**Pipe inspection crawler camera: product brief**

**Who needs it**
- City sewer departments and water utilities, which buy by tender and check every line of the offer.
- Their crews lower a tethered, wheeled crawler into a manhole. They steer it from the van and film the pipe with a zoom camera on a motorised lift.

**Where it works**
- Round pipes from 250 mm bore, with sewage, grit and displaced joints of up to 20 mm.
- IP68, at 5 m of water.
- At most 600 mm long without the flexible tether, and at most 11 kg.

**What it does**
- Drives at 18 m/min or more, and pulls 60 N of tether steadily.
- Puts the lens on the centre line of pipes from 400 to 600 mm.
- Keeps the picture level while the camera rises, and holds its height with the power off.
- Turns the camera about the pipe's axis without limit, and swings it at least 120 degrees each way.
- Lights the pipe with at least 700 lm.
- Carries an auxiliary lamp of 0.5 kg beside the camera.

**What it mates with**
- The utilities' reels: 48 V at the crawler, up to 3 A and 145 W. The tether is 6.5 mm thick with six conductors, a pair each for power, CAN and video. It breaks at 4.4 kN, and a stuck crawler is hauled out by it.
- The lamp: M16 x 1 foot, 24 V, 0.5 A.

**How it is treated**
- Crews pick the crawler up by its camera, and the camera snags on roots. Neither may break the lift.
- Wheels and camera are changed at the manhole with simple hand tools.

**Volume**
- 400 a year.

# The design

**What the pipe leaves free**

A round pipe carries the tyres on their shoulders, so height and width have to be judged together. In a 400 mm pipe the centre line lies 191 mm above the plane under the tyres (√(200² − 59²)). In a 600 mm pipe it lies 294 mm above it. The lens must cover that span, yet fold low enough for a 250 mm pipe.

The rated mass is 9 kg. Adding up the pieces gives nearer 9.8 kg, so I use the heavier figure for loads. Three cases size the structure: 60 N of pull, the crawler hanging from its camera, and 4.4 kN on the tether.

**Four large wheels and two small ones**

Six equal wheels on axles 80 mm apart must stay under 80 mm across. Their axles then stand at 40 mm. With the hull's belly 22.5 mm below the axles, 17.5 mm is left, too little for a 20 mm joint.

I therefore put 135 mm tyres on the end axles, which lifts the belly to 45 mm. The 86 mm middle wheels hang 24.5 mm above a flat floor and help over rubble that would ground the hull, though their treads run about a third slower than the large ones. They run inboard of the large tyres, 1 mm from them face to face.

**One motor a side, laid lengthwise**

Two 64 mm gearmotors end to end across the hull would make it 128 mm wide. With 57 mm of wheel and bearing outside each face, that is 242 mm, and no wheel of useful height fits a 250 mm pipe. Laid lengthwise, the motors fit a hull 64 mm wide.

A 2:1 bevel pair turns each drive onto the middle axle. Module 1 gears with two idlers take it to the end axles, and the two sides steer by difference.

- Needed for 60 N: 30 N × 67.5 mm = 2.0 N m a side.
- Available: 38 mN m × 49 × 2 × 0.66 = 2.46 N m, taken as 2.4 N m, and 3.7 N m at peak.
- Gear tooth at peak, all on one wheel: 3.7 N m / 17 mm = 218 N, about 90 MPa on a 6.5 mm face. Even unhardened 42CrMo4 yields far above that.
- Outer wheel bearing with the whole crawler and lamp on one tyre shoulder: 101 N × 55.5 / 13.5 = 415 N, well inside a 6901's static rating of about 1.4 kN.

**Raising the lens without tilting it**

A telescopic mast needs at least 103 mm of stroke. At the 400 mm pipe's lens height only about 60 mm is free between lid and carrier. It would take at least two stages, whose sliding seals run in grit. A single arm needs no sliding seal but tilts the picture.

I use a parallelogram: one broad arm and two cranked links, all on rotating joints. The arm is 188 mm long and swings through 70 degrees, which moves the lens from 158 to 320 mm.

The motor lies inside the arm and drives a worm against a fixed 32-tooth wheel. The worm's lead angle is atan(1/14) = 4 degrees, under its friction angle of about 7 degrees (efficiency 0.37), so it holds without power. Lift, head and lamp ask about 4.2 N m with the arm folded. The drive gives 10 mN m × 84 × 0.6 × 32 × 0.37 = 6 N m. Two 80 N gas springs, 26 mm from the pivot when folded, add 4.2 N m there.

**A lift that gives way**

A worm that holds the camera also passes every knock to its teeth. If the folded crawler is picked up by the head, 7.4 kg hang on 187 mm: 13.6 N m, or 17.8 N m with the springs. On a 16 mm pitch radius that is 1,110 N and about 285 MPa at the tooth root, above the 280 MPa yield of aluminium bronze.

The wheel therefore has no key. A tolerance ring holds it on the shaft and slips at 10 N m, just above the drive's 9 N m peak. The tightest ring, at 11 N m, leaves the tooth at about 175 MPa.

The price is that the motor's encoder does not see a slip. The height then reads wrong until the lift is run down onto its lower stop.

**A head that turns endlessly**

Cable slack would limit the rotation, so a 12-way slip ring lies in the hollow spindle. The pod swings between two fork cheeks, with its leads passing through one trunnion.

Both axes use a 12 mm gearmotor of 0.2 N m. A bounding case of 1 kg held 10 mm off the axis needs 0.1 N m. After the losses in gears and seals, rotation has 0.3 N m and pan 0.35 N m. Tolerance rings slip at 0.6 and 0.7 N m to spare the gearheads.

Eight LEDs share 6 W behind the bezel, which takes their heat.

**Keeping sewage out**

Hull and head are filled with nitrogen at about 0.5 bar, which balances 5 m of water. Each rotating wheel axle and the spindle has a seal with two opposed lips, one against water and one against gas. These seals ride up 30 degree cones on assembly. Most static joints have O-rings in grooves.

**The tether as a rescue rope**

The tether's aramid is fanned out and potted in a cone that narrows toward the pull. The plug's flange bears on its nut over 103 mm², so 4.4 kN gives 43 MPa, about a fifth of 316's yield. A key on the shell lines up the pins before they meet.

**Making 400 a year**

Casting tools are hard to justify at this volume, so nearly every metal piece is milled, turned or cut from plate.

- The hull is milled from one 6061 block. Its 6.5 mm inside corners let a 13 mm cutter reach the floor, 55 mm down.
- Side plates are milled in stainless steel, because they carry the outer bearings in the wet.
- Rails and links are flat, so they are cut from stainless plate.
- Axles and the lift's pivots are turned from 316 bar.
- Tyres are moulded onto their rims and hubs.

Motors, ball bearings, bevel gears, worm wheel, gas springs, slip ring, zoom block and all connectors but the tether's shells are bought.

**Cables over the moving arm**

A 5 mm cable leaves the nose, follows the left rail and is clamped to the arm. A clip stands it 5 mm off the rail so that the link passes. With the lift raised, its tightest bend has a radius of about 13 mm. Folded, it lies in a loop over the link shaft. Both are tight: 13 mm is under 3 cable diameters, where flexing cables usually ask for 7.5. A wider loop or a cable rated for it is needed, then a flexing test. The lamp has its own switched and fused cores.

**Assembly and service**

Axles, gears and idlers go in from each side, and the side plate closes them. Motors, board and lid follow from above. The lift is built as a unit and plugs into the hull's front.

A coin undoes each wheel's single screw, though a middle wheel comes off only after the large ones beside it. The head pulls out once its lock's two screws are removed. The lift's cable harness is changed as one piece with the nose, into which its plug is bonded.

**Check against the brief**

- 250 mm pipe: met without the lamp. With it, 46 mm is left above its socket; its height must be asked of the buyer. Folded, the pod sweeps up to 206 mm as it pans and rotates, and a pipe of about 230 mm clears it. Below about 340 mm the lens sits above the centre line.
- Length: met, 512 mm at the worst pan angle with the lift folded.
- Mass: met by estimate, 9 to 9.8 kg.
- Speed: met, 50 rpm × π × 135 mm = 21 m/min, and 19 m/min on the tyres' shoulders in a 250 mm pipe.
- Pull: the drive gives 71 N at the treads, which leaves 11 N for rolling and seal drag, still to be measured. Grip on wet pipe needs a friction of 0.62, or 0.68 at 9 kg, and is to be tested; if it slips, softer tyres or ballast must follow.
- Joints of 20 mm: cleared by 4.5 mm. Climbing them is to be tested.
- Lens on centre, 400 to 600 mm: met, 158 to 320 mm against 191 to 294 mm.
- Level picture and height held without power: met by the parallelogram and the worm, whose creep under vibration is to be tested.
- Camera movement: met, endless rotation and 135 degrees each way.
- Light: about 850 lm estimated, or 142 lm/W from 6 W, to be tested.
- Lamp: met, 0.5 kg within the lift's 6 N m, with an M16 x 1 thread and a 0.75 A fuse.
- Power: 2.85 A × 48 V = 137 W with every load at its peak, if the converters reach 93%. Staying within 3 A takes 88%, which has to be measured.
- IP68 at 5 m: to be tested. The shaft seals are specified for 1 bar each way.
- Tether haul at 4.4 kN: the flange is sound, the potting is to be tested, and the bending in an angled haul worked out.
- Pick-up and snags: the clutch protects the teeth, and its slip torque is tried on every unit. The links, pins and head bearings are to be tested, above all against sideways snags. With the arm folded, hauling on a snagged head bypasses the clutch; lock and rail screws must be calculated for that.
- Field changes: met, with a coin and a hexagon key.

Besides the cable's bends, two weak spots remain. Turning on the spot on a dry floor can take more than the rated torque: at a friction of 1 it is 48 N × 0.81 × 67.5 mm = 2.6 N m a side, so the controller needs a time limit for it. Inside the head, the two motors' plugs are alike and can be swapped by mistake; they need different keys before release.

design.py (build123d, millimetres) builds the pieces and their assembly, and ends with product, the parts list, where each made piece names the folder of its shop programs. Its other words: bodies: what moves as one, the first standing still; joins: how the copies of a body hold; joints: a tree, each at 0 in the pose drawn; stops: copies that meet at the end of a range; loops: pins that close a linkage; couples: gears, screws, belts and cables; rolls: how it runs on the floor; cables: drawn only; order: each copy with the way it comes from, and how far; show: about six seconds of the product at work; along: threaded on before the wire is fixed; yearly: how many are made in a year; spec: the ratings, loads, sizes and flows of such a product; drives: what moves each axis; tools: tool points with their payload. Part 1 of 5:

FILE: design.py
"""Tethered six-wheel-drive sewer crawler with a motorised camera lift and a pan-and-rotate zoom head.

The crawler drives toward -y and +x is its left. The origin lies on the floor under the middle axle.
"""

from functools import cache
from math import acos, asin, atan, atan2, cos, degrees, hypot, pi, radians, sin, sqrt, tan

from build123d import *


# ---------------------------------------------------------------- shop standards
PITCH = {2: 0.4, 2.5: 0.45, 3: 0.5, 4: 0.7, 5: 0.8, 6: 1.0}  # ISO metric coarse
CLEARANCE = {2: 2.2, 2.5: 2.7, 3: 3.4, 4: 4.5, 5: 5.5, 6: 6.6}
SUNK_HEAD = 2.24  # ISO 10642 head, times the thread
DRILL_POINT, JIG_POINT = 140, 118
LEAD = 0.4  # lead-in chamfer of seats and shaft ends
SEAL_LEAD = 30  # degrees: the cone over which a seal rides on to its land
RUN, SLIP, PRESS, SNUG = 0.05, 0.02, 0.04, 0.01  # running play, slip play, interference, and a bearing's k5 or N7 seat, on the diameter
CORD, GROOVE_W, GROOVE_DEEP, GROOVE_LAND = 1.5, 2, 1.15, 0.8  # static O-rings
FINE_CORD, FINE_GROOVE_W, FINE_GROOVE_DEEP = 1, 1.4, 0.78  # O-rings on shafts and spigots
THICK_CORD, THICK_GROOVE_W, THICK_GROOVE_DEEP = 2, 2.7, 1.55  # O-rings on the lift's pivot, which has the play of its bushes
KEY_W, KEY_L, KEY_SUNK, KEY_PROUD = 4, 6.5, 2.5, 1.8  # DIN 6885, 4 x 4
PANEL_THREAD, PANEL_FLAT, PANEL_CORNER = 12, 5, 2.1  # the D hole that clocks a connector or camera

# ---------------------------------------------------------------- wheels
TYRE_R, TYRE_W, TYRE_X = 67.5, 33, 56  # TYRE_X: the inner face
AXLE_Z, AXLE_STEP = TYRE_R, 80
TREADS, LUG_H, RUBBER_T = 14, 3, 6
RIM_LIP_R, RIM_R, DISH_DEEP = 38.5, TYRE_R - LUG_H - RUBBER_T, 17
TREAD_RIB = [(49.5, 0), (42.5, 9), (41.5, 9), (41.5, 13.5), (44.5, 13), (53, 3.6), (60.5, 9), (69, 9.6), (69, 3.2), (63, 2.9), (57.5, 0)]  # half an X: radius, degrees
STUD_AT, STUD_D = 54.5, 4.5
DISC_D, DISC_T = 114, 1.5
RIM_POCKETS = [(27.5, 46, 14), (27.5, 54, 6)]  # inner radius, outer radius, depth
HUB_D, HUB_SEAT_D, HUB_CUP_D, HUB_X = 50, 46, 42, 37
SMALL_R, SMALL_W, SMALL_HUB_R, SMALL_FACE_R, SMALL_TREADS = 43, 18, 34, 23, 10
WHEEL_HEX, WEB_X, HEX_LEAD = 10, (45.5, 55), 0.5  # the hub's web on the axle's hexagon, and the hexagon's lead-in at the flats
HEX_CORNERS, AXLE_NECK = 11, (9.9, 1)  # the seal's lips pass the hexagon's turned corners, and ride up from the neck on the cone that seats the hub
LOCK_D, LOCK_T, LOCK_THREAD, LOCK_L = 22, 3.5, 5, 9

# ---------------------------------------------------------------- body
BODY_X, BODY_FRONT, BODY_REAR, BODY_LOW, BODY_TOP = 32, -107, 140, 45, 103
ROOM_Y, ROOM_R = (-97, 132), 6.5
CHANNEL_X, FLOOR_Z, BAY_X, LEDGE_Z = 16.5, 48, 22, 83  # motor channel and board bay
MOTOR_BAY_X, MOTOR_BAY_Y = 18, (20, 97)  # the channel is wider beside each motor
PLATE_T, PLATE_EAR_Y, PLATE_EAR_Z, BOSS_D, BOSS_H = 3, 76, 107, 30, 13
PLATE_END_SCREW, PLATE_DOWEL, DOWEL_D = (99, -15.5), (98, 16.5), 3  # from the middle axle
DOWEL_SLOT = 3.5  # one dowel places a side plate, and the other clocks it in a slot of this length
LID_T, LID_BEVEL, LID_SCREW_X, LID_SCREW_Y = 4, 0.5, 27.6, (-98, -68, 0, 68, 102, 134)
LUG_AT, LUG_R, LUG_W = (91, 113.5), 4, 9
FRONT_SOCKET_Z, SPIGOT_D, SPIGOT_DEEP = 88, 22, 5
SPIGOT_END, NOSE_SEAL_Y = BODY_FRONT + SPIGOT_DEEP - 0.5, BODY_FRONT + 2.7
TETHER_Z, TETHER_THREAD = 60, 20
REAR_CAMERA_AT, VALVE_AT, VALVE_THREAD = (-6.5, 91), (11, 91), 8
REAR_CAMERA_D, REAR_CAMERA_L, REAR_CAMERA_SEAL = 20, 20, 14  # its shoulder, its shank, and the bore of the O-ring under the shoulder
SOCKET_L, SOCKET_D, SOCKET_BORE, PLUG_L = 63, 24, 16, 47  # tether coupling
TETHER_D, SLEEVE_D, FERRULE_L = 6.5, 10, 20
INSERT_D, INSERT_Z, ANCHOR_Z, ANCHOR_THROAT, SLEEVE_SEAT, CORES_D = 12, (-26, -16), (-9, 7), 7.6, 33, 4  # inside the tether's plug
GUIDE_D, GUIDE_L, PLUG_SEAL_Z, SOCKET_INSERT_L = 18, 15, -19.5, 12  # the plug's keyed guide, and the O-ring on the nose ahead of it
SOCKET_FLOOR = INSERT_Z[0] - SOCKET_INSERT_L
SHELL_KEY, SHELL_KEY_SUNK, SHELL_KEY_Z = 3, 1.8, (-14, -2)  # DIN 6885, 3 x 3; it enters 14 from home, the nut's thread 10 and the pins 5
NUT_RING, NUT_RING_Z = (17, 20.4, 1), 6.2  # a retaining ring keeps the nut captive, and the nut draws the plug as it is undone

# ---------------------------------------------------------------- wheel drives
AXLE_D, AXLE_BEARING, GEAR_BEARING, AXLE_SEAL = 12, (12, 24, 6), (12, 21, 5), (12, 22, 6)
GEAR_X = 24  # floor of the gear room
AXLE_TEETH, IDLER_TEETH, DRIVE_M, GEAR_W, GEAR_ROOM = 34, 47, 1, 6.5, 0.5
IDLER_AT = (AXLE_STEP / 2, sqrt((DRIVE_M * (AXLE_TEETH + IDLER_TEETH) / 2) ** 2 - (AXLE_STEP / 2) ** 2))
IDLER_BEARING, IDLER_BOSS, VALLEY_R = (6, 13, 5), (8, 2), 5.5
AXLE_END, END_FLOAT, KEY_END = WEB_X[1] - 0.7, 0.15, BODY_X - 1.3
STUB_D, STUB_X, STUB_FLAT = 8, (9, 16.3), 3.3  # the drive axle's seat for the bevel wheel
BEVEL_TEETH, BEVEL_PINION_TEETH, BEVEL_FACE = 36, 18, 5
MOTOR_OFFSET, MOTOR_D, MOTOR_L, MOTOR_PILOT, MOTOR_PCD, MOTOR_SHAFT = 1.5, 32, 64, 20, 26, 8  # gearhead 41, flat brushless motor 17, driver 6 long
BRACKET_AT, BRACKET_T, BRACKET_EAR, BRACKET_SCREW_X, BRACKET_HOLE = 19, 6, 4, 19, 16
BOARD_W, BOARD_L, BOARD_T, BOARD_SCREW_X = 42, 116, 1.6, 13
TETHER_PLUG_X, HEAD_PLUG_X, MOTOR_PLUG_X, LIFT_PLUG, AUX_PLUG = 9, 9, -11, (12, -44), (15, 39)  # the main board's sockets
TETHER_PEG, TETHER_PEG_D = (TETHER_PLUG_X, BOARD_L / 2 - 4.6), 3  # Micro-Fit 3.0, right angle
BOARD_Z, BOARD_SCREW_Y = LEDGE_Z + BRACKET_EAR, BRACKET_AT + BRACKET_T / 2
BRACKET_LAND_X, BRACKET_DIP = BOARD_SCREW_X - 3.2, 2  # a bracket dips between the two lands that carry the board
GAP_PAD = (16, BRACKET_T, BRACKET_DIP)  # squeezed by a fifth in the rear bracket's dip, it takes the heat of the drives' converter to the body

# ---------------------------------------------------------------- lift
LIFT_ANGLE, LIFT_RANGE = 65, (-64, 6)  # the arm's back against the floor, and its travel from there
PIVOT, LINK_PIVOT, SPRING_PIVOT = (124, 133), (79, 119.5), (106, 114)
NOSE_X, NOSE_Y, NOSE_LOW, NOSE_TOP, NOSE_WAIST, NOSE_CHIN = 34, (-129, -112), 57, 130, 80, 22
RELIEF_W, RELIEF_Z, RELIEF_R, RELIEF_DEEP = 38, (62, 123), 9, 2
NOSE_SCREW, NOSE_CABLE_Y, TAB_SCREW_X = (-120.5, 110), -119.5, 16
RAIL_X, RAIL_T, RAIL_Z, RAIL_FRONT, RAIL_TAB_Z, RAIL_END_R = 31, 3, (108, 126), -127.5, 100, 9
RAIL_BEVEL_Y, RAIL_BEVEL, CLIP_AT = (-68, -4), 2, (33, 115)
# In the arm's frame z runs up the arm and y toward its back.
ARM_X, ARM_Y, ARM_TOP, ARM_END = 16, (9, 37), 172, (18, 187)
FOOT_X, FOOT_Z, FOOT_END, FOOT_R = 15, 24, 26, 21.5
SPUR_R, SPUR_SLANT, SPUR_ARC, CROSS_ROD_D = 25.3, 25, 20, 8  # the upper stop: a spur under the foot meets the springs' rod
LIFT_STOP_D, LIFT_STOP_L, LIFT_STOP_LEVER = 5, 8, 20  # the lower stop: each link lands on a pin in its rail
LANE_W, LANE_Z = 16, (98, 146)
STUD, STUD_L, SPRING_X = (33, 70), 5, 24
LINK_X, LINK_T, LINK_W, LINK_KNEE = 26.5, 4, 15, (18, 31)
CLAMP_X, CLAMP_Z, CLAMP_T, CLAMP_SCREW_Z, CABLE_X, CABLE_D = (-12, 12), (149, 167), 7, (154, 163), 6.5, 5
CLAMP_DIMPLE_Y, CLAMP_DIMPLE_Z, CLAMP_DIMPLE_D = 5, (152, 161), 2
SLEEVE_R, COVER_T, COVER_EAR_R, COVER_VALLEY_R = 10, 2.5, 4, 4.2
COVER_SCREW_R, COVER_SCREW_MIDDLE, COVER_SCREW_ANGLES = 20.8, -10, (-122, -50, 50, 122)  # degrees from the arm's back, and from that line; the springs' rod swings between the front two
COVER_SPIGOT, COVER_BORE, PIVOT_SEAL_X = 6, 12.3, (11.8, 15.8)  # two O-rings a side, with grease between them
SPRING_D, SPRING_BODY, SPRING_ROD_D, SPRING_EYE = 12, (8, 58), 4, (6, 9, 6)  # eye: bore, outside, width
WORM_Y, WORM_M, WORM_D, WORM_L, WHEEL_TEETH, WHEEL_W, WORM_PLAY = 23, 1, 14, 16, 32, 10, 0.1
WORM_BEARING, WORM_SEAT, WORM_HEX, WORM_BORE, CHAMBER_D = (8, 16, 5), 18, 4, 17, 36
THRUST_BEARING, THRUST_SEAT, WORM_COLLAR, WORM_CAP_THREAD, WORM_CAP_RECESS = (10, 22, 6), (-20, -14), (13, 2), 24, (15, 3.6)
LIFT_MOTOR_D, LIFT_MOTOR_L, LIFT_MOTOR_PCD, ARM_BORE, BULKHEAD = 22, 86, 10, 22.5, (21, 24)
EYE_R, EYE_SPIGOT, EYE_LEAD_Y, EYE_LEAD_D = 9, 25, 29, 7
ARM_MOUTH, ARM_MOUTH_DEEP = 23.3, 20  # the eye's O-ring passes the screw holes untouched
PIVOT_D, PIVOT_HEX, PIVOT_LEAD, CARRIER_PIN_D = 12, 9, (10.9, 2), 10  # lead: the small end and length of the cone that the O-rings ride up
LIFT_CLUTCH = (10.5, PIVOT_D, 14)  # a tolerance ring that slips before the worm wheel is harmed: groove, bore, width
CLUTCH_GROOVE_W, WHEEL_END_ROOM = LIFT_CLUTCH[2] + 0.2, 0.2  # the ring's groove in the pivot shaft, and the room between the worm wheel's hub and each cover
PIVOT_BUSH, EYE_BUSH, LINK_BUSH = (12, 14, 11, 20, 1), (10, 12, 8, 18, 1), (8, 10, 4.4, 13, 0.5)  # bore, outside, length, flange and its thickness
SPACER_L, CLAMP_SQUEEZE = RAIL_X - SPRING_X - SPRING_EYE[2] / 2 - 0.2, 0.5
CLIP_T, CLIP_W, CLIP_REACH, CLIP_STAND = 1, 7, 10, 4  # the clip stands off the rail, and so holds the cable inboard of the link
CLIP_LOOP = CLIP_STAND + CLIP_T + CABLE_D / 2 + 0.1

# ---------------------------------------------------------------- carrier, from its pivot
CARRIER_X, CARRIER_FRONT, CARRIER_LOW, CARRIER_TOP, CARRIER_HEEL = 26, -68, -18, 28, (-26, -5)
HUMP_Y, HUMP_R, HUMP_H, CARRIER_REAR_R = -5, 31, 5, 30
CARRIER_PIN_X = 22.5
SLOT_X, SLOT_Y, SLOT_TOP = ARM_X + EYE_BUSH[4] + 0.1, -13.5, 24
GRIP_AT, GRIP_SIZE, GRIP_DEEP, GRIP_BEVEL = (-52, 10), (15, 28), 1.5, 0.6
CARRIER_BEVEL, CARRIER_BEVEL_END = 1.2, -25
CAP_D, CAP_T, CAP_THREAD, CAP_NOTCHES = 46, 6, 16, 12
CAP_SEAL = 20  # the bore of the O-ring under the cap, or under a lamp's foot
LATCH_Y, LATCH_SIZE, LATCH_T, LATCH_SCREW_X = -47, (38, 17), 2, 14
TONGUE_Y, TONGUE, LATCH_GROOVE = -51, (18, 3), 1.2
SOCKET_SCREW_Y, HEAD_SOCKET_D, HEAD_Z = -21, 20, 4
LINK_END = (LINK_PIVOT[0] - PIVOT[0], LINK_PIVOT[1] - PIVOT[1])

# ---------------------------------------------------------------- camera head, y from the carrier's pivot
HEAD_ROLL, HEAD_TILT, PAN_RANGE = 4, 8, 135
SHANK_D, SHANK_Y, SHANK_BORE, COLLAR_D, COLLAR_Y = 40, (-85.5, -26), 36, 44, (-76.5, CARRIER_FRONT)
SPINDLE_BEARING, SPINDLE_SEAL, SPINDLE_SEAT, SPINDLE_SHOULDER, TAIL_BUSH = (17, 26, 5), (21, 29, 4), -79.5, 18.5, (10, 11, 10)
SPINDLE_FLANGE_T, SPINDLE_PCD, SPINDLE_BORE, FLANGE_SEAL = 3, 30, 8, 20
SPINDLE_SHIM, SPINDLE_GEAR_W, SPINDLE_HUB_D, SPINDLE_RING = (14, 20, 0.5), 3.3, 15.2, (11.5, 14.5, 1)
ROTATE_CLUTCH, PAN_CLUTCH = (12, 13, 6), (17, 18, 2.8)  # tolerance rings that slip before a gearhead is harmed: shaft, bore, width
MICRO_D, MICRO_CAN_D, MICRO_L, MICRO_GEARHEAD_L = 12, 10, 48, 25  # head gearmotors: gearhead 25, motor 17, encoder 6 long
MICRO_THREAD, MICRO_NOSE, MICRO_SHAFT, MICRO_FLAT, MICRO_TIP = 6, 3, 3, 1, (2, 8.4)  # tip: the journal beyond the pinion, and its end
PINION_AT, PINION_W, PINION_BAY, PINION_ROOM_R = 3.4, 3.2, 6.8, 4.3  # from the motor's face; the outer bearing begins at the end of the bay
BEARING_PLATE_Y, BEARING_PLATE_T, BEARING_PLATE_RECESS, SPINDLE_GEAR_ROOM = SPINDLE_SEAT + SPINDLE_BEARING[2], 3, (23.5, 0.8), 18.4
MOUNT_Y, MOUNT_END, MOUNT_SCREW_R, MOUNT_SLOT = (BEARING_PLATE_Y + BEARING_PLATE_T, BEARING_PLATE_Y + BEARING_PLATE_T + PINION_BAY), -44, 15.1, 5.4
SLIP_RING_L, SLIP_RING_STUB, RING_TAB_SCREW, RING_TAB_T = 15, (4, 3), 12, 1  # stub: diameter, flats
END_CAP_T, END_SCREW_Y, END_SEAL_Y = 9, -29, -33  # the O-ring stands in the shank, ahead of the screw holes
HEAD_KEY_Z, HEAD_KEY_D, HEAD_KEY_WALL, HEAD_KEY_OUT, HEAD_VALVE_AT = -11, 14, 1, 12, (11.5, -6)  # the hollow key enters the carrier 5 mm before the plug does
HEAD_PLUG_Z, HEAD_PLUG_D, HEAD_PLUG_FLANGE, HEAD_PLUG_SCREW_X = 8.5, 8, (22, 13, 2), 8
HEAD_NOSE_D, HEAD_PLUG_OUT, HEAD_SEAL_OUT = 10, 7, 4  # the plug's nose seals in its socket by a radial O-ring, wherever the latch lets it stand
HEAD_M, HEAD_SHIFT, PINION_TEETH, SPINDLE_TEETH = 0.5, 0.3, 13, 34
PAN_TEETH, PAN_IDLER_TEETH, PAN_SMALL_TEETH = 52, 52, 28
ROTATE_OFFSET = HEAD_M * (PINION_TEETH + SPINDLE_TEETH) / 2
PAN_BORE, PAN_PLATE_REACH, PAN_PLATE_DEEP, PAN_BRIDGE = MICRO_D + 0.2, 4, 3.8, (5, 7, 1.7)  # the pan motor's oval plate, and its bridge over the pinion: width, reach, thickness
LEAD_ROOM_D, LEAD_WAY_D, LEAD_WAY_Z = 18, 6, -7  # the slip ring's leads dive under the pan motor, and run along it to the left cheek
FORK_REAR, FORK_X, FORK_GAP, FORK_SIDE_Z, FORK_TOP, FORK_RECESS, THROAT_R = -77, 30, 23, 23.5, 31, (41, 12), 47
TIP_Y, TIP_R, CHEEK_TAPER, FORK_SHOULDER_Y = -160.5, 19.5, 8, -120
ARCH_R = (FORK_X**2 + (FORK_TOP - FORK_SIDE_Z) ** 2) / (2 * (FORK_TOP - FORK_SIDE_Z))
ARCH_BEVEL_Y, ARCH_BEVEL, ARCH_BEVEL_ANGLE = -111, 8, 13  # the bevel of the arch's front edge runs out short of the cheeks
THROAT_FILLET, POD_BEVEL = 8, 5
PAN_Y = -154
PAN_IDLER_Y = PAN_Y + HEAD_M * (PAN_TEETH + PAN_IDLER_TEETH) / 2
PAN_SMALL_Y = PAN_IDLER_Y + HEAD_M * (PAN_IDLER_TEETH + PAN_SMALL_TEETH) / 2
PAN_MOTOR_Y = PAN_SMALL_Y + HEAD_M * (PAN_SMALL_TEETH + PINION_TEETH) / 2
CHEEK_T, CHEEK_BEVEL, CHEEK_RAMP, CHEEK_EDGE = 6, 3.5, 15, 1.5
CHEEK_POCKET, CHEEK_VALLEY_R, PAN_GEAR_X = 3.8, 5, FORK_X + 0.5
CHEEK_ROOMS, MOTOR_ROOM_R, MOTOR_ROOM_DEEP = [(PAN_Y, 14), (PAN_IDLER_Y, 14.2), (PAN_SMALL_Y, 8)], 6.3, 4.8
BEND_ROOM_D, BEND_ROOM_DEEP, CORE_CLIP_AT = 16, 5.8, (-117, -2.3)  # the leads arch over the trunnion, and are clipped ahead of their slack
CHEEK_BIG_SCREW, CHEEK_SMALL_SCREW, DIMPLE, DIMPLE_D, DIMPLE_DEEP = (-110, -15), (-95, 10.5), (27, -113, 26), 3, 2.5
TIP_SCREW_Y, TIP_SCREW_TILT, TIP_SCREW_SUNK = -175, 10, 0.4  # from between the cheeks, slanted so that a straight driver passes the other one
SLOTTED_D, SLOTTED_T, SLOTTED_L = 11, 2.4, 7
PAD_R, PAD_Y, PAD_H = 13, -158, 1
PORT_D, PORT_BORE, PORT_FLANGE, PORT_HOLES = 31, 28, 0.8, 12
TRUNNION_BEARING, TRUNNION_SCREW_R, TRUNNION_BORE, POST_D, PAN_GEAR_W = (15, 21, 3.5), 4.7, 4.1, 6, PAN_CLUTCH[2]
TRUNNION_SEAT, STOP_DISC_D, STOP_DISC_Z = 2.6, 27.5, (FORK_X + 0.2, FORK_X + 1.3)
STOP_R, STOP_W, STOP_DEEP, STOP_LUG, PAN_OVERRUN = 12.5, 2, 1.5, 10, 2  # the stop's groove in the fork, and in degrees half its lug and the way past the range
STOP_GROOVE, TRUNNION_END = PAN_RANGE + PAN_OVERRUN + STOP_LUG, FORK_X - STOP_DEEP + 0.2
TRUNNION_SEALS = (FORK_GAP + 1.6, FORK_GAP - 1.9)  # they stand in the fork and in the pod, and bear on the stainless trunnion
LEAD_SLOT, LEAD_SLEEVE_T = (9, 4.5), 0.2  # through the left trunnion: 18 cores, and their plugs one by one and sideways, 5 x 2.8
# The pod's sizes run from the pan axis.
POD_X, POD_Z, POD_CROWN_R, POD_CORNER_R, POD_FRONT, POD_REAR_R = 22.5, 27, 45, 9, -14, 44
POD_ROOM, POD_FLOOR = (34, 39, 5.5), 35.5
MOUTH_WALL, MOUTH_R, MOUTH_DEEP, LIP_T, LIP_H, BEZEL_GROOVE_W = 2.6, 6, 3, 1, 1.2, 1.5  # the bezel's lip centres it in the pod's mouth
FLUTES_X, FLUTE_Y, FLUTE_R, FLUTE_DEEP = (-13.5, -4.5, 4.5, 13.5), (-3, 27), 3, 1.4
BEZEL_FRONT, BEZEL_WALL, BEZEL_SCREW_X, BEZEL_SCREW_SUNK = -37, 5, 20, 4.4
WINDOW_D, WINDOW_T, APERTURE_D, LAMP_R, LAMP_BAR, LAMP_T = 32, 2, 28, 17.3, 7, 2
LASER_D, LASER_Z, LED_R, LED_ANGLES, LED_SLOT = 4, 21, 20.4, (53, 68), 4.4
ZOOM_SIZE, ZOOM_LENS_D, ZOOM_SCREW_Z = (30, 39, 32), 24, 21.3
HEAD_BOARD, HEAD_BOARD_Y, HEAD_BOARD_SCREW_X, THIN_BOARD_T, LAMP_BOARD_HOLE = (33, 30, 2), 31.5, 12.5, 1, 25
HEAD_SOCKETS = {"Head plug": (8, 1), "Rotate motor": (-2.5, 1), "Lamp board": (-11.5, 1), "Pan motor": (7.5, -1), "Zoom block": (-4, -1)}  # x, and the top or bottom edge
LAMP_PLUG = (9, 16.8)

X, Y, Z = Vector(1, 0, 0), Vector(0, 1, 0), Vector(0, 0, 1)
SIDES = (-1, 1)  # right, left


# ================================================================ features that many pieces share
def at(point, way):
    """The place at a point whose z axis points that way."""
    return Plane(origin=point, z_dir=way).location


def facing(way, *points):
    return Locations(*[at(p, way) for p in points])


def polar(r, angle):
    return r * cos(radians(angle)), r * sin(radians(angle))


def half_section(*corners):
    """The half section of a turned piece, from corners (radius, z) or (radius, z, chamfer)."""
    points = []
    for before, corner, after in zip(corners[-1:] + corners[:-1], corners, corners[1:] + corners[:1]):
        here = Vector(*corner[:2])
        points += [here + (Vector(*other[:2]) - here).normalized() * corner[2] for other in (before, after)] if len(corner) > 2 else [here]
    return Plane.XZ * Face(Wire.make_polygon(points))


def ring_section(bore, outside, z0, z1, edge=0):
    broken = (edge,) if edge else ()
    inner = broken if bore else ()
    return half_section((bore / 2, z0, *inner), (outside / 2, z0, *broken), (outside / 2, z1, *broken), (bore / 2, z1, *inner))


def shaft_groove(d, z):
    """The groove for a fine O-ring that seals in a bore of d, centred on z."""
    return ring_section(d - 2 * FINE_GROOVE_DEEP, d + 2, z - FINE_GROOVE_W / 2, z + FINE_GROOVE_W / 2)


def bore_groove(d, z):
    """The groove for a fine O-ring that seals on a shaft of d, centred on z."""
    return ring_section(d - 2, d + 2 * FINE_GROOVE_DEEP, z - FINE_GROOVE_W / 2, z + FINE_GROOVE_W / 2)


def groove_middle(bore):
    """The radius of the middle of the face groove for an O-ring of that bore."""
    return (bore + GROOVE_W - 0.4) / 2


def face_groove(bore, z):
    """The groove under a face at z for an O-ring of that bore."""
    return ring_section(2 * groove_middle(bore) - GROOVE_W, 2 * groove_middle(bore) + GROOVE_W, z - GROOVE_DEEP, z)


def lead_in(large, small):
    """The length of a seal's cone between two diameters."""
    return (large - small) / 2 / tan(radians(SEAL_LEAD))


def rounded_outline(*corners):
    """A flat outline from corners (x, y) or (x, y, radius)."""
    with BuildSketch() as outline:
        add(Face(Wire.make_polygon([c[:2] for c in corners])))
        for corner in corners:
            if len(corner) > 2:
                fillet(outline.vertices().sort_by_distance((*corner[:2], 0))[0], corner[2])
    return outline.sketch


def point_depth(d, point=DRILL_POINT):
    return d / 2 / tan(radians(point / 2))


class Bore(BasePartObject):
    """A round cut down from z = 0, through corners (radius, depth)."""

    def __init__(self, *corners):
        section = half_section((0, 0), *[(r, -depth) for r, depth in corners], *([(0, -corners[-1][1])] if corners[-1][0] else []))
        super().__init__(Solid.revolve(section, 360, Axis.Z), mode=Mode.SUBTRACT)


def drilled(d, depth, point=DRILL_POINT):
    Bore((d / 2, 0), (d / 2, depth), (0, depth + point_depth(d, point)))


def plain(d, depth):
    Bore((d / 2, 0), (d / 2, depth))


def seat(d, depth, lead=LEAD):
    Bore((d / 2 + lead, 0), (d / 2, lead), (d / 2, depth))


def reamed(d, depth):
    """A blind reamed hole, with its pilot a little deeper."""
    pilot = d - 0.2
    Bore((d / 2 + 0.3, 0), (d / 2, 0.3), (d / 2, depth), (pilot / 2, depth), (pilot / 2, depth + 0.6), (0, depth + 0.6 + point_depth(pilot)))


def tapped(d, depth):
    """A blind thread at its major diameter, with the tap drill two pitches deeper."""
    core, drill_depth = d - PITCH[d], depth + 2 * PITCH[d]
    Bore((d / 2, 0), (d / 2, depth), (core / 2, depth), (core / 2, drill_depth), (0, drill_depth + point_depth(core)))


def countersunk(d, depth, sunk=0.0):
    """A clearance hole for an ISO 10642 screw, whose head lies sunk under the face."""
    head, hole = SUNK_HEAD * d / 2 + sunk, CLEARANCE[d] / 2
    Bore((head, 0), (hole, head - hole), (hole, depth))


def hexagon(across):
    with BuildSketch() as outline:
        RegularPolygon(across / 2, 6, major_radius=False)
    return outline.sketch


def round_hexagon(across):
    """What is milled away to leave a hexagon."""
    with BuildSketch() as outline:
        Circle(across)
        RegularPolygon(across / 2, 6, major_radius=False, mode=Mode.SUBTRACT)
    return outline.sketch


def keyseat(shaft_d, z, length, width=KEY_W, sunk=KEY_SUNK):
    """The outline of a key's pocket on the +x side of a shaft along z, at its floor."""
    with BuildSketch(Plane.YZ.offset(shaft_d / 2 - sunk)) as outline:
        with Locations((0, z)):
            SlotOverall(length, width, rotation=90)
    return outline.sketch


def keyway(bore):
    with BuildSketch() as outline:
        Rectangle(bore / 2 + KEY_PROUD, KEY_W + SLIP, align=(Align.MIN, Align.CENTER))
    return outline.sketch


def tooth_flank(module, teeth, shift, backlash):
    """Radius and half angle of a 20 degree involute tooth, from the root to the tip."""
    pressure, pitch_r = radians(20), module * teeth / 2
    base, root, tip = pitch_r * cos(pressure), pitch_r + module * (shift - 1.25), pitch_r + module * (shift + 1)
    at_base = (module * (pi / 2 + 2 * shift * tan(pressure)) - backlash) / 2 / pitch_r + tan(pressure) - pressure
    start = max(base, root)
    flank = [(r, degrees(at_base - tan(acos(base / r)) + acos(base / r))) for r in (start, 0.6 * start + 0.4 * tip, tip)]
    return [(root, flank[0][1]), *flank] if root < base else flank


def gear_outline(module, teeth, shift=0.0, backlash=0.05):
    """An involute gear with a tooth on +x."""
    flank, step, edges = tooth_flank(module, teeth, shift, backlash), 360 / teeth, []
    for k in range(teeth):
        up, down = ([polar(r, k * step + way * half) for r, half in flank] for way in (-1, 1))
        edges += [Edge.make_three_point_arc(*side[-3:]) for side in (up, down)]
        edges += [Edge.make_line(*side[:2]) for side in (up, down) if len(side) > 3]
        edges += [Edge.make_three_point_arc(up[-1], polar(flank[-1][0], k * step), down[-1]), Edge.make_line(down[0], polar(flank[0][0], (k + 1) * step - flank[0][1]))]
    face = Face(Wire(edges))
    return face if face.normal_at().Z > 0 else -face


def meshed(phase, teeth, toward, other_teeth):
    """The angle of a gear that meshes with one standing at phase, and lies in the direction toward from it."""
    return toward + 180 + 180 / other_teeth - (phase - toward) * teeth / other_teeth


def bevel_teeth(teeth, mate):
    """Straight bevel teeth whose cone has its apex at the origin and opens toward +z, and the corners of their root cone."""
    cone, reach = atan(teeth / mate), DRIVE_M * hypot(teeth, mate) / 2
    virtual, small = teeth / cos(cone), 1 - BEVEL_FACE / reach
    along, out = Vector(sin(cone), 0, cos(cone)), Vector(cos(cone), 0, -sin(cone))
    flank = tooth_flank(DRIVE_M, virtual, 0, 0.1)
    flank = [(flank[0][0] - 0.5, flank[0][1]), *flank]
    side = [[along * reach + out * (polar(r, half)[0] - DRIVE_M * virtual / 2) + Y * way * polar(r, half)[1] for r, half in flank] for way in (1, -1)]
    tooth = Solid.make_loft([Wire.make_polygon([p * f for p in side[0] + side[1][::-1]]) for f in (small + 0.003, 0.997)], ruled=True)
    root = along * reach - out * 1.2 * DRIVE_M
    return [tooth.rotate(Axis.Z, 360 * k / teeth) for k in range(teeth)], (root.X * small, root.Z * small), (root.X, root.Z)


def d_section(d, flat):
    """A round shaft with a flat on +x."""
    with BuildSketch() as section:
        Circle(d / 2)
        with Locations((flat + d / 2, 0)):
            Rectangle(d, d, mode=Mode.SUBTRACT)
    return section.sketch


def panel_hole(inset=0.0):
    """The D of a 12 mm connector, with its flat below."""
    with BuildSketch() as hole:
        add(d_section(PANEL_THREAD, PANEL_FLAT), rotation=-90)
        fillet([v for v in hole.vertices() if abs(v.Y + PANEL_FLAT) < 0.01], PANEL_CORNER)
        if inset:
            offset(amount=-inset)
    return hole.sketch


def gear_room(grown=0.0):
    """The outline round one side's five gears, about the middle axle."""
    with BuildSketch() as room:
        with GridLocations(AXLE_STEP, 0, 3, 1):
            Circle(DRIVE_M * (AXLE_TEETH / 2 + 1) + GEAR_ROOM + grown)
        with Locations(*[(s * IDLER_AT[0], IDLER_AT[1]) for s in SIDES]):
            Circle(DRIVE_M * (IDLER_TEETH / 2 + 1) + GEAR_ROOM + grown)
        fillet([v for v in room.vertices() if abs(v.Y) > 1], VALLEY_R - grown)
    return room.sketch


@cache
def plate_screws():
    """A screw stands in each valley between two gears, and one at each end."""
    valleys = [e.arc_center for e in gear_room().edges() if abs(e.radius - VALLEY_R) < 0.01]
    return sorted([(p.X, p.Y) for p in valleys] + [(s * PLATE_END_SCREW[0], PLATE_END_SCREW[1]) for s in SIDES])


def bay_outline(half_width, grown=0.0):
    with BuildSketch() as outline:
        with Locations((0, sum(ROOM_Y) / 2)):
            RectangleRounded(2 * (half_width + grown), ROOM_Y[1] - ROOM_Y[0] + 2 * grown, ROOM_R + grown)
    return outline.sketch


def flank_frame(side, x=0.0):
    """One side of the crawler: x along it, y up from the axles, z outward. The two sides are alike, turned half round."""
    return Plane(origin=(side * x, 0, AXLE_Z), x_dir=(0, side, 0), z_dir=(side, 0, 0))


def cheek_frame(side, x=0.0):
    """One cheek of the fork: x toward the rear, z outward. The two cheeks are alike, turned half round."""
    return Plane(origin=(side * x, 0, 0), x_dir=(0, 1, 0), z_dir=(side, 0, 0))


def across(y):
    """The plane square to the crawler at y, seen from the front; extruding goes forward."""
    return Plane.XZ.offset(-y)


AXLE_CONE_END = WEB_X[0] + lead_in(AXLE_D, AXLE_NECK[0])
AXLES = [(k * AXLE_STEP, 0) for k in (-1, 0, 1)]
IDLERS = [(s * IDLER_AT[0], IDLER_AT[1]) for s in SIDES]
PLATE_DOWELS = [(s * PLATE_DOWEL[0], PLATE_DOWEL[1]) for s in SIDES]
LID_SCREWS = [(s * LID_SCREW_X, y) for y in LID_SCREW_Y for s in SIDES]
BOARD_SCREWS = [(a * BOARD_SCREW_X, b * BOARD_SCREW_Y) for b in SIDES for a in SIDES]
MOTOR_SCREWS = [polar(MOTOR_PCD / 2, 45 + 90 * k) for k in range(4)]
LIFT_MOTOR_SCREWS = [polar(LIFT_MOTOR_PCD / 2, 90 + 120 * k) for k in range(3)]
COVER_SCREWS = [polar(COVER_SCREW_R, COVER_SCREW_MIDDLE + a) for a in COVER_SCREW_ANGLES]
SPINDLE_SCREWS = [polar(SPINDLE_PCD / 2, a) for a in (60, 120, 240, 300)]
MOUNT_SCREWS = [polar(MOUNT_SCREW_R, a) for a in (30, 150)]
TRUNNION_SCREWS = [(0, s * TRUNNION_SCREW_R) for s in SIDES]
HEAD_BOARD_SCREWS = [(s * HEAD_BOARD_SCREW_X, 0) for s in SIDES]
LEAN_UP, LEAN_DOWN = (90 - LIFT_ANGLE - travel for travel in LIFT_RANGE[::-1])  # of arm and links, from the upright
LIFT_STOP = Vector(*LINK_PIVOT) + Vector(LIFT_STOP_LEVER, (LINK_W + LIFT_STOP_D) / 2).rotate(Axis.Z, degrees(atan2(LINK_KNEE[1], LINK_KNEE[0])) + LEAN_DOWN)
TIP_SCREW_WAY = Vector(-sin(radians(TIP_SCREW_TILT)), 0, -cos(radians(TIP_SCREW_TILT)))  # toward its head, in a cheek's frame
TIP_SCREW_HEAD = Vector(TIP_SCREW_Y, 0, FORK_GAP)
TIP_SCREW_EXIT = TIP_SCREW_HEAD + TIP_SCREW_WAY * (FORK_X - FORK_GAP) / TIP_SCREW_WAY.Z


# ================================================================ body and wheel drives
def make_body():
    with BuildPart() as body:
        with BuildSketch(across(BODY_FRONT)):
            with Locations((0, (BODY_LOW + BODY_TOP) / 2)):
                Rectangle(2 * BODY_X, BODY_TOP - BODY_LOW)
        extrude(amount=BODY_FRONT - BODY_REAR)
        # motor channel, board bay and the lid's seal groove
        top = Plane.XY.offset(BODY_TOP)
        extrude(top * bay_outline(CHANNEL_X), FLOOR_Z - BODY_TOP, mode=Mode.SUBTRACT)
        with BuildSketch(top):
            with Locations(*[(s * (MOTOR_BAY_X - CHANNEL_X), s * sum(MOTOR_BAY_Y) / 2) for s in SIDES]):
                RectangleRounded(2 * CHANNEL_X, MOTOR_BAY_Y[1] - MOTOR_BAY_Y[0], ROOM_R)
        extrude(amount=FLOOR_Z - BODY_TOP, mode=Mode.SUBTRACT)
        extrude(top * bay_outline(BAY_X), LEDGE_Z - BODY_TOP, mode=Mode.SUBTRACT)
        extrude(top * (bay_outline(BAY_X, GROOVE_LAND + GROOVE_W) - bay_outline(BAY_X, GROOVE_LAND)), -GROOVE_DEEP, mode=Mode.SUBTRACT)
        with Locations(*[(x, y, BODY_TOP) for x, y in LID_SCREWS]):
            tapped(3, 7)
        with Locations(*[(a * BRACKET_SCREW_X, b * BOARD_SCREW_Y, LEDGE_Z) for a in SIDES for b in SIDES]):
            tapped(2.5, 7)
        # a gear room on each side, with its seal groove, bearing seats and idler bosses
        for side in SIDES:
            face, floor = flank_frame(side, BODY_X), flank_frame(side, GEAR_X)
            extrude(face * gear_room(), BODY_X - GEAR_X, dir=-side * X, mode=Mode.SUBTRACT)
            extrude(face * (gear_room(GROOVE_LAND + GROOVE_W) - gear_room(GROOVE_LAND)), GROOVE_DEEP, dir=-side * X, mode=Mode.SUBTRACT)
            with Locations(floor), Locations(*AXLES):
                seat(GEAR_BEARING[1] - SNUG, GEAR_BEARING[2])
                plain(GEAR_BEARING[1] - 3, GEAR_X - CHANNEL_X)
            with Locations(floor), Locations(*IDLERS):
                Cylinder(IDLER_BOSS[0] / 2, IDLER_BOSS[1], align=(Align.CENTER, Align.CENTER, Align.MIN))
            with Locations(floor.offset(IDLER_BOSS[1])), Locations(*IDLERS):
                seat(IDLER_BEARING[0], GEAR_X + IDLER_BOSS[1] - CHANNEL_X, 0.3)
            with Locations(face), Locations(*plate_screws()):
                tapped(3, 6)
            with Locations(face), Locations(*PLATE_DOWELS):
                reamed(DOWEL_D - SLIP, 5)
        # the camera socket in front; tether, rear camera and fill valve behind
        with facing(-Y, (0, BODY_FRONT, FRONT_SOCKET_Z)):
            seat(SPIGOT_D, SPIGOT_DEEP)
        extrude(across(BODY_FRONT) * Pos(0, FRONT_SOCKET_Z) * panel_hole(), ROOM_Y[0] - BODY_FRONT + 1, dir=Y, mode=Mode.SUBTRACT)
        for (x, z), thread in (((0, TETHER_Z), TETHER_THREAD), (VALVE_AT, VALVE_THREAD)):
            with facing(Y, (x, BODY_REAR, z)):
                plain(thread, BODY_REAR - ROOM_Y[1] + 1)
        # a D hole holds the rear camera level, and an O-ring lies under its shoulder
        camera = Vector(REAR_CAMERA_AT[0], BODY_REAR, REAR_CAMERA_AT[1])
        extrude(across(BODY_REAR) * Pos(*REAR_CAMERA_AT) * panel_hole(), BODY_REAR - ROOM_Y[1] + 1, dir=-Y, mode=Mode.SUBTRACT)
        revolve(at(camera, Y) * face_groove(REAR_CAMERA_SEAL, 0), Axis(camera, Y), mode=Mode.SUBTRACT)
    return body.part


def make_side_plate():
    low, top, ear, end = BODY_LOW - AXLE_Z, BODY_TOP - AXLE_Z, PLATE_EAR_Z - AXLE_Z, -BODY_FRONT
    half = [(end, low, 2), (end, ear, 3), (PLATE_EAR_Y, ear, 6), (PLATE_EAR_Y - 6, top, 8)]
    (hole, slot), mouth = PLATE_DOWELS, 0.3
    with BuildPart() as plate:
        extrude(rounded_outline(*half, *[(-x, y, r) for x, y, r in half[::-1]]), PLATE_T, dir=Z)
        with Locations(*AXLES):
            Cylinder(BOSS_D / 2, BOSS_H, align=(Align.CENTER, Align.CENTER, Align.MIN))
        chamfer(plate.edges().group_by(Axis.Z)[-1], 0.8)
        with facing(-Z, *[(x, y, 0) for x, y in AXLES]):
            seat(AXLE_BEARING[1] - SNUG, AXLE_BEARING[2])
            plain(AXLE_BEARING[1] - 5, BOSS_H)
        with Locations(*[(x, y, BOSS_H) for x, y in AXLES]):
            seat(AXLE_SEAL[1], AXLE_SEAL[2])
        with Locations(*[(x, y, PLATE_T) for x, y in plate_screws()]):
            countersunk(3, PLATE_T)
        with facing(-Z, (*hole, 0)):
            seat(DOWEL_D + SLIP, PLATE_T, mouth)
        with BuildSketch(), Locations(slot):
            SlotOverall(DOWEL_SLOT, DOWEL_D + SLIP)
        extrude(amount=PLATE_T, mode=Mode.SUBTRACT)
        chamfer(plate.edges(Select.LAST).group_by(Axis.Z)[0], mouth)
    return plate.part


def make_lid():
    y, z = LUG_AT[0], LUG_AT[1] - BODY_TOP
    with BuildPart() as lid:
        with BuildSketch():
            with Locations((0, (BODY_FRONT + BODY_REAR) / 2)):
                Rectangle(2 * BODY_X - 0.2, BODY_REAR - BODY_FRONT)
        extrude(amount=LID_T)
        chamfer(lid.edges().filter_by(Axis.Y).group_by(Axis.Z)[-1], LID_BEVEL)
        # two lugs take the lift's rails
        for side in SIDES:
            with BuildSketch(Plane.XY.offset(LID_T)):
                with Locations((side * (RAIL_X - LUG_W / 2), y)):
                    RectangleRounded(LUG_W, 2 * LUG_R, 1)
            extrude(amount=z + LUG_R - LID_T)
        chamfer(lid.edges().group_by(Axis.Z)[-1], 0.8)
        for side in SIDES:
            with facing(side * X, (side * RAIL_X, y, z)):
                plain(4, LUG_W)
        with Locations(*[(*p, LID_T) for p in LID_SCREWS]):
            countersunk(3, LID_T)
    return lid.part


def make_axle(driving=False):
    """z is the distance from the crawler's middle plane. The inner bearing is tight and locates it; the outer one slides off with the side plate."""
    r, outer, inner = (AXLE_D + SNUG) / 2, (AXLE_D - SNUG) / 2, GEAR_X - GEAR_BEARING[2]
    start = [(0, STUB_X[0]), (STUB_D / 2 - SLIP / 2, STUB_X[0], LEAD), (STUB_D / 2 - SLIP / 2, STUB_X[1]), (r, STUB_X[1], LEAD)] if driving else [(0, inner), (r, inner, LEAD)]
    neck, corners, neck_end = AXLE_NECK[0] / 2, HEX_CORNERS / 2, AXLE_CONE_END + AXLE_NECK[1]
    wheel_end = [(outer, WEB_X[0]), (neck, AXLE_CONE_END), (neck, neck_end), (corners, neck_end + lead_in(HEX_CORNERS, AXLE_NECK[0])), (corners, AXLE_END, corners - WHEEL_HEX / 2 + HEX_LEAD), (0, AXLE_END)]
    with BuildPart() as axle:
        revolve(half_section(*start, (r, BODY_X - 1), (r + 1.7, BODY_X - 1), (r + 1.7, BODY_X - END_FLOAT), (outer, BODY_X - END_FLOAT), *wheel_end), Axis.Z)
        extrude(Pos(0, 0, neck_end - AXLE_NECK[1] / 2) * round_hexagon(WHEEL_HEX - RUN), 10, dir=Z, mode=Mode.SUBTRACT)
        extrude(keyseat(AXLE_D, KEY_END - KEY_L / 2 - KEY_W / 4, KEY_L + KEY_W / 2), KEY_W, dir=X, mode=Mode.SUBTRACT)
        with Locations((0, 0, AXLE_END)):
            tapped(LOCK_THREAD, LOCK_L + 1)
        if driving:
            with Locations((STUB_FLAT, 0, STUB_X[1])):
                Box(STUB_D, STUB_D, STUB_X[1], align=(Align.MIN, Align.CENTER, Align.MAX), mode=Mode.SUBTRACT)
    return axle.part


def make_drive_axle():
    return make_axle(driving=True)


def make_axle_gear():
    with BuildPart() as gear:
        extrude(gear_outline(DRIVE_M, AXLE_TEETH), GEAR_W)
        Cylinder(AXLE_D / 2 + 1.3, GEAR_ROOM, align=(Align.CENTER, Align.CENTER, Align.MAX))
        with Locations((0, 0, GEAR_W)):
            seat(AXLE_D + SLIP, GEAR_W + GEAR_ROOM)
        extrude(keyway(AXLE_D), GEAR_W, both=True, mode=Mode.SUBTRACT)
    return gear.part


def make_idler():
    with BuildPart() as gear:
        extrude(gear_outline(DRIVE_M, IDLER_TEETH), GEAR_W)
        with Locations((0, 0, GEAR_W)):
            seat(IDLER_BEARING[1] - SNUG, IDLER_BEARING[2])
            plain(IDLER_BEARING[1] - 2, GEAR_W)
    return gear.part


def make_idler_pin():
    """z is the distance from the crawler's middle plane; the side plate keeps the head in."""
    r, head, top = (IDLER_BEARING[0] - SNUG) / 2, IDLER_BOSS[0] / 2, BODY_X - END_FLOAT
    with BuildPart() as pin:
        revolve(half_section((0, MOTOR_BAY_X + 0.5), (r, MOTOR_BAY_X + 0.5, LEAD), (r, BODY_X - 1), (head, BODY_X - 1), (head, top), (0, top)), Axis.Z)
    return pin.part

def make_motor_bracket():
    """x across the crawler, y up from the axles; the motor bears on z = 0."""
    ledge, top, inner, outer = LEDGE_Z - AXLE_Z, BOARD_Z - AXLE_Z, CHANNEL_X - RUN, BAY_X - 0.1
    half = [(inner, -MOTOR_D / 2, 3), (inner, ledge - 3.2), (inner - 2, ledge - 3.2, 1.55), (inner - 2, ledge, 1.55), (outer, ledge), (outer, top), (BRACKET_LAND_X, top), (BRACKET_LAND_X, top - BRACKET_DIP, 1.55)]
    with BuildPart() as bracket:
        extrude(rounded_outline(*half, *[(-c[0], *c[1:]) for c in half[::-1]]), BRACKET_T, dir=Z)
        with facing(-Z, (MOTOR_OFFSET, 0, 0)):
            seat(MOTOR_PILOT + SLIP, 2)
            plain(BRACKET_HOLE, BRACKET_T)
        with Locations(*[(MOTOR_OFFSET + x, y, BRACKET_T) for x, y in MOTOR_SCREWS]):
            countersunk(3, BRACKET_T)
        with facing(Y, *[(s * BRACKET_SCREW_X, top, BRACKET_T / 2) for s in SIDES]):
            plain(CLEARANCE[2.5], BRACKET_EAR)
        with facing(Y, *[(s * BOARD_SCREW_X, top, BRACKET_T / 2) for s in SIDES]):
            tapped(2.5, 5.5)
    return bracket.part


def make_main_board():
    with BuildPart() as board:
        with BuildSketch():
            RectangleRounded(BOARD_W, BOARD_L, 2)
            with Locations(*BOARD_SCREWS):
                Circle(CLEARANCE[2.5] / 2, mode=Mode.SUBTRACT)
            with Locations(TETHER_PEG):
                Circle(TETHER_PEG_D / 2, mode=Mode.SUBTRACT)
            # notches round the heads of the brackets' screws
            with Locations(*[(a * (BRACKET_SCREW_X + 2), b * BOARD_SCREW_Y) for a in SIDES for b in SIDES]):
                SlotOverall(9.4, 5.4, mode=Mode.SUBTRACT)
        extrude(amount=BOARD_T)
    return board.part


def make_tether_socket():
    """z runs rearward from the body's back. The slot for the plug's key ends before the bore that the O-ring seals in."""
    neck, r, guide, bore = TETHER_THREAD / 2, SOCKET_D / 2, GUIDE_D / 2, SOCKET_BORE / 2
    wall, guide_end, floor = BODY_REAR - ROOM_Y[1], SOCKET_L - GUIDE_L - 0.2, SOCKET_L + SOCKET_FLOOR
    with BuildPart() as socket:
        revolve(half_section((5, -wall), (neck, -wall, 0.8), (neck, -2), (neck - 0.9, -2), (neck - 0.9, 0), (15, 0), (15, 7, 0.5), (r, 7), (r, SOCKET_L - 19), (r - 1.2, SOCKET_L - 19),
                             (r - 1.2, SOCKET_L - 15), (r, SOCKET_L - 15), (r, SOCKET_L, 1), (guide, SOCKET_L, LEAD), (guide, guide_end), (bore, guide_end - lead_in(GUIDE_D, SOCKET_BORE)),
                             (bore, floor), (5, floor)), Axis.Z)
        extrude(keyseat(GUIDE_D, SOCKET_L, 2 * GUIDE_L + 1, SHELL_KEY + 0.1, 1), SOCKET_D, dir=X, mode=Mode.SUBTRACT)
        # spanner flats, and the groove of the face seal
        with Locations(*[(s * 15.5, 0, 3.5) for s in SIDES]):
            Box(4, 20, 7, mode=Mode.SUBTRACT)
        revolve(ring_section(TETHER_THREAD + 1.6, TETHER_THREAD + 1.6 + 2 * GROOVE_W, 0, GROOVE_DEEP), Axis.Z, mode=Mode.SUBTRACT)
    return socket.part


def shell_keyseat(width):
    return keyseat(GUIDE_D - 2 * RUN, sum(SHELL_KEY_Z) / 2, SHELL_KEY_Z[1] - SHELL_KEY_Z[0], width, SHELL_KEY_SUNK)


def make_tether_plug():
    """z runs rearward from the socket's mouth. Behind the insert lie the solder room, the cone that anchors the tether's aramid, a throat for its jacket and the seat of the sleeve."""
    nose, guide, room, throat, sleeve = (SOCKET_BORE - RUN) / 2, GUIDE_D / 2 - RUN, INSERT_D / 2, ANCHOR_THROAT / 2, SLEEVE_D / 2 + 0.1
    with BuildPart() as plug:
        revolve(half_section((room, INSERT_Z[0], 0.3), (nose, INSERT_Z[0], 0.6), (nose, -GUIDE_L), (guide, -GUIDE_L, LEAD), (guide, 0), (10.8, 0), (10.8, 3), (9, 3), (9, PLUG_L - 18), (6.5, PLUG_L),
                             (sleeve, PLUG_L), (sleeve, SLEEVE_SEAT), (throat, SLEEVE_SEAT), (throat, ANCHOR_Z[1]), (room - 0.5, ANCHOR_Z[0]), (room - 0.5, INSERT_Z[1]), (room, INSERT_Z[1])), Axis.Z)
        revolve(shaft_groove(SOCKET_BORE, PLUG_SEAL_Z), Axis.Z, mode=Mode.SUBTRACT)
        extrude(shell_keyseat(SHELL_KEY - PRESS), SHELL_KEY, dir=X, mode=Mode.SUBTRACT)
        revolve(ring_section(NUT_RING[0], NUT_RING[1], NUT_RING_Z, NUT_RING_Z + NUT_RING[2] + 0.1), Axis.Z, mode=Mode.SUBTRACT)
    return plug.part


def make_tether_potting():
    """Epoxy, cast round the fanned-out aramid and the solder cups. A pull wedges it in the plug's cone, and it seals the jacket's end."""
    room, throat = INSERT_D / 2 - 0.5, ANCHOR_THROAT / 2
    return turned_part((CORES_D / 2, INSERT_Z[1]), (room, INSERT_Z[1]), (room, ANCHOR_Z[0]), (throat, ANCHOR_Z[1]), (throat, SLEEVE_SEAT), (TETHER_D / 2, SLEEVE_SEAT), (TETHER_D / 2, ANCHOR_Z[1]), (CORES_D / 2, ANCHOR_Z[1]))


def make_tether_nut():
    r = SOCKET_D / 2
    with BuildPart() as nut:
        revolve(half_section((r, -11), (15, -11, 0.8), (15, 6, 0.8), (9.15, 6), (9.15, 3), (r + 0.3, 3), (r + 0.3, -1), (r, -1)), Axis.Z)
    return nut.part


def make_ferrule():
    """Bonded over the end of the tether's sleeve."""
    with BuildPart() as ferrule:
        revolve(half_section((SLEEVE_D / 2 + 0.1, 0), (6, 0), (6, FERRULE_L - 7), (4.4, FERRULE_L), (3.4, FERRULE_L, 0.6), (3.4, FERRULE_L - 8), (SLEEVE_D / 2 + 0.1, FERRULE_L - 8)), Axis.Z)
    return ferrule.part


# ================================================================ wheels; z runs outward from the large tyre's inner face
def crowned(inner_r, shoulder, width, lip_r, start=0.0):
    """A half section whose outside is a short band, then one arc through the shoulder to the lip."""
    outer_r, band = shoulder[0]
    with BuildSketch(Plane.XZ) as section:
        with BuildLine():
            Polyline(shoulder[2], *([(lip_r, width)] if shoulder[2] != (lip_r, width) else []), (inner_r, width), (inner_r, start), (outer_r, start), (outer_r, band))
            ThreePointArc(*shoulder)
        make_face()
    return section.sketch


def tread_pattern(count, rib, stud_at, stud_d):
    """Crossed ribs with a stud in each diamond, seen along the axle: the mould opens that way."""
    cross = Face(Wire.make_polygon([polar(r, a) for r, a in rib] + [polar(r, -a) for r, a in rib[-2:0:-1]]))
    with BuildSketch() as pattern:
        with PolarLocations(0, count):
            add(cross if cross.normal_at().Z > 0 else -cross)
        with PolarLocations(stud_at, count, 180 / count):
            Circle(stud_d / 2)
    return pattern.sketch


CROWN = [(TYRE_R, 3), (57.5, 21), (40.8, TYRE_W)]
CARCASS = [(TYRE_R - LUG_H, 3), (55.3, 19), (40.8, 30)]
RIM_BED = [(RIM_R, 2.5), (50.5, 15.5), (RIM_LIP_R, 25)]
SMALL_CROWN = [(SMALL_R, 4), (38, 13), (SMALL_FACE_R + 5, SMALL_W)]
SMALL_CARCASS = [(SMALL_R - 2.5, 4), (36, 11.5), (SMALL_FACE_R + 5, 16)]
SMALL_BED = [(SMALL_HUB_R, 3), (30.5, 8.5), (SMALL_FACE_R, 12)]
SMALL_RIB = [(32, 0), (29.5, 10), (29.5, 15), (34, 5.5), (38, 12.5), (44, 13), (44, 5), (40, 4.5), (37, 0)]


def tyre(crown, carcass, bed, width, pattern):
    lip = crown[2][0]
    with BuildPart() as rubber:
        revolve(crowned(10, crown, width, lip), Axis.Z)
        extrude(pattern, width, dir=Z, mode=Mode.INTERSECT)
        revolve(crowned(10, carcass, width, lip), Axis.Z)
        revolve(crowned(5, bed, width, bed[2][0]), Axis.Z, mode=Mode.SUBTRACT)
    return rubber.part


def make_tyre():
    return tyre(CROWN, CARCASS, RIM_BED, TYRE_W, tread_pattern(TREADS, TREAD_RIB, STUD_AT, STUD_D))


def make_small_tyre():
    return tyre(SMALL_CROWN, SMALL_CARCASS, SMALL_BED, SMALL_W, tread_pattern(SMALL_TREADS, SMALL_RIB, 33.5, 3))


def make_rim():
    bore = HUB_SEAT_D / 2
    with BuildPart() as rim:
        revolve(crowned(bore, RIM_BED, TYRE_W, RIM_LIP_R), Axis.Z)
        # the dish, with a rounded lip
        dish = rounded_outline((0, TYRE_W - DISH_DEEP), (bore, TYRE_W - DISH_DEEP), (RIM_LIP_R - 3.2, TYRE_W, 4), (RIM_LIP_R + 2, TYRE_W), (RIM_LIP_R + 2, TYRE_W + 1), (0, TYRE_W + 1))
        revolve(Plane.XZ * dish, Axis.Z, mode=Mode.SUBTRACT)
        with facing(-Z, (0, 0, 0)):
            seat(DISC_D + 0.3, DISC_T)
        with facing(-Z, (0, 0, DISC_T)):
            seat(HUB_SEAT_D, 2, 0.6)
        for inner, outer, depth in RIM_POCKETS:
            revolve(ring_section(2 * inner, 2 * outer, 0, depth), Axis.Z, mode=Mode.SUBTRACT)
    return rim.part


def make_rim_disc():
    with BuildPart() as disc:
        with BuildSketch():
            Circle(DISC_D / 2)
            Circle(HUB_SEAT_D / 2 + 0.2, mode=Mode.SUBTRACT)
        extrude(amount=DISC_T)
    return disc.part


def cone_seat():
    """The hub's seat on the axle's cone."""
    Bore((AXLE_D / 2, 0), (AXLE_NECK[0] / 2, AXLE_CONE_END - WEB_X[0]))


def make_hub():
    back, web, mouth = HUB_X - TYRE_X, [x - TYRE_X for x in WEB_X], TYRE_W - DISH_DEEP
    seat_r = HUB_SEAT_D / 2 + PRESS  # knurled
    with BuildPart() as hub:
        revolve(half_section((0, web[0]), (HUB_D / 2 - 3, web[0]), (HUB_D / 2 - 3, back, LEAD), (HUB_D / 2, back, 0.6), (HUB_D / 2, 0), (seat_r, 0), (seat_r, mouth, LEAD),
                             (HUB_CUP_D / 2, mouth, 0.6), (HUB_CUP_D / 2, web[1]), (0, web[1])), Axis.Z)
        with facing(-Z, (0, 0, web[0])):
            cone_seat()
        extrude(hexagon(WHEEL_HEX), TYRE_W, both=True, mode=Mode.SUBTRACT)
    return hub.part


def make_small_hub():
    """z runs outward from its inner face."""
    web = WEB_X[0] - HUB_X
    with BuildPart() as hub:
        revolve(crowned(0, SMALL_BED, SMALL_W, SMALL_FACE_R), Axis.Z)
        with facing(-Z, (0, 0, 0)):
            seat(HUB_D, web)
        with facing(-Z, (0, 0, web)):
            cone_seat()
        extrude(hexagon(WHEEL_HEX), SMALL_W, mode=Mode.SUBTRACT)
    return hub.part


def make_wheel_lock():
    r = LOCK_THREAD / 2
    with BuildPart() as lock:
        revolve(half_section((0, -LOCK_L), (r, -LOCK_L, 0.6), (r, -1.6), (r - 0.6, -1.6), (r - 0.6, 0), (LOCK_D / 2, 0), (LOCK_D / 2, LOCK_T, 0.8), (0, LOCK_T)), Axis.Z)
        with Locations((0, 0, LOCK_T)):
            Box(LOCK_D, 2.4, 3.6, mode=Mode.SUBTRACT)  # for a coin
    return lock.part
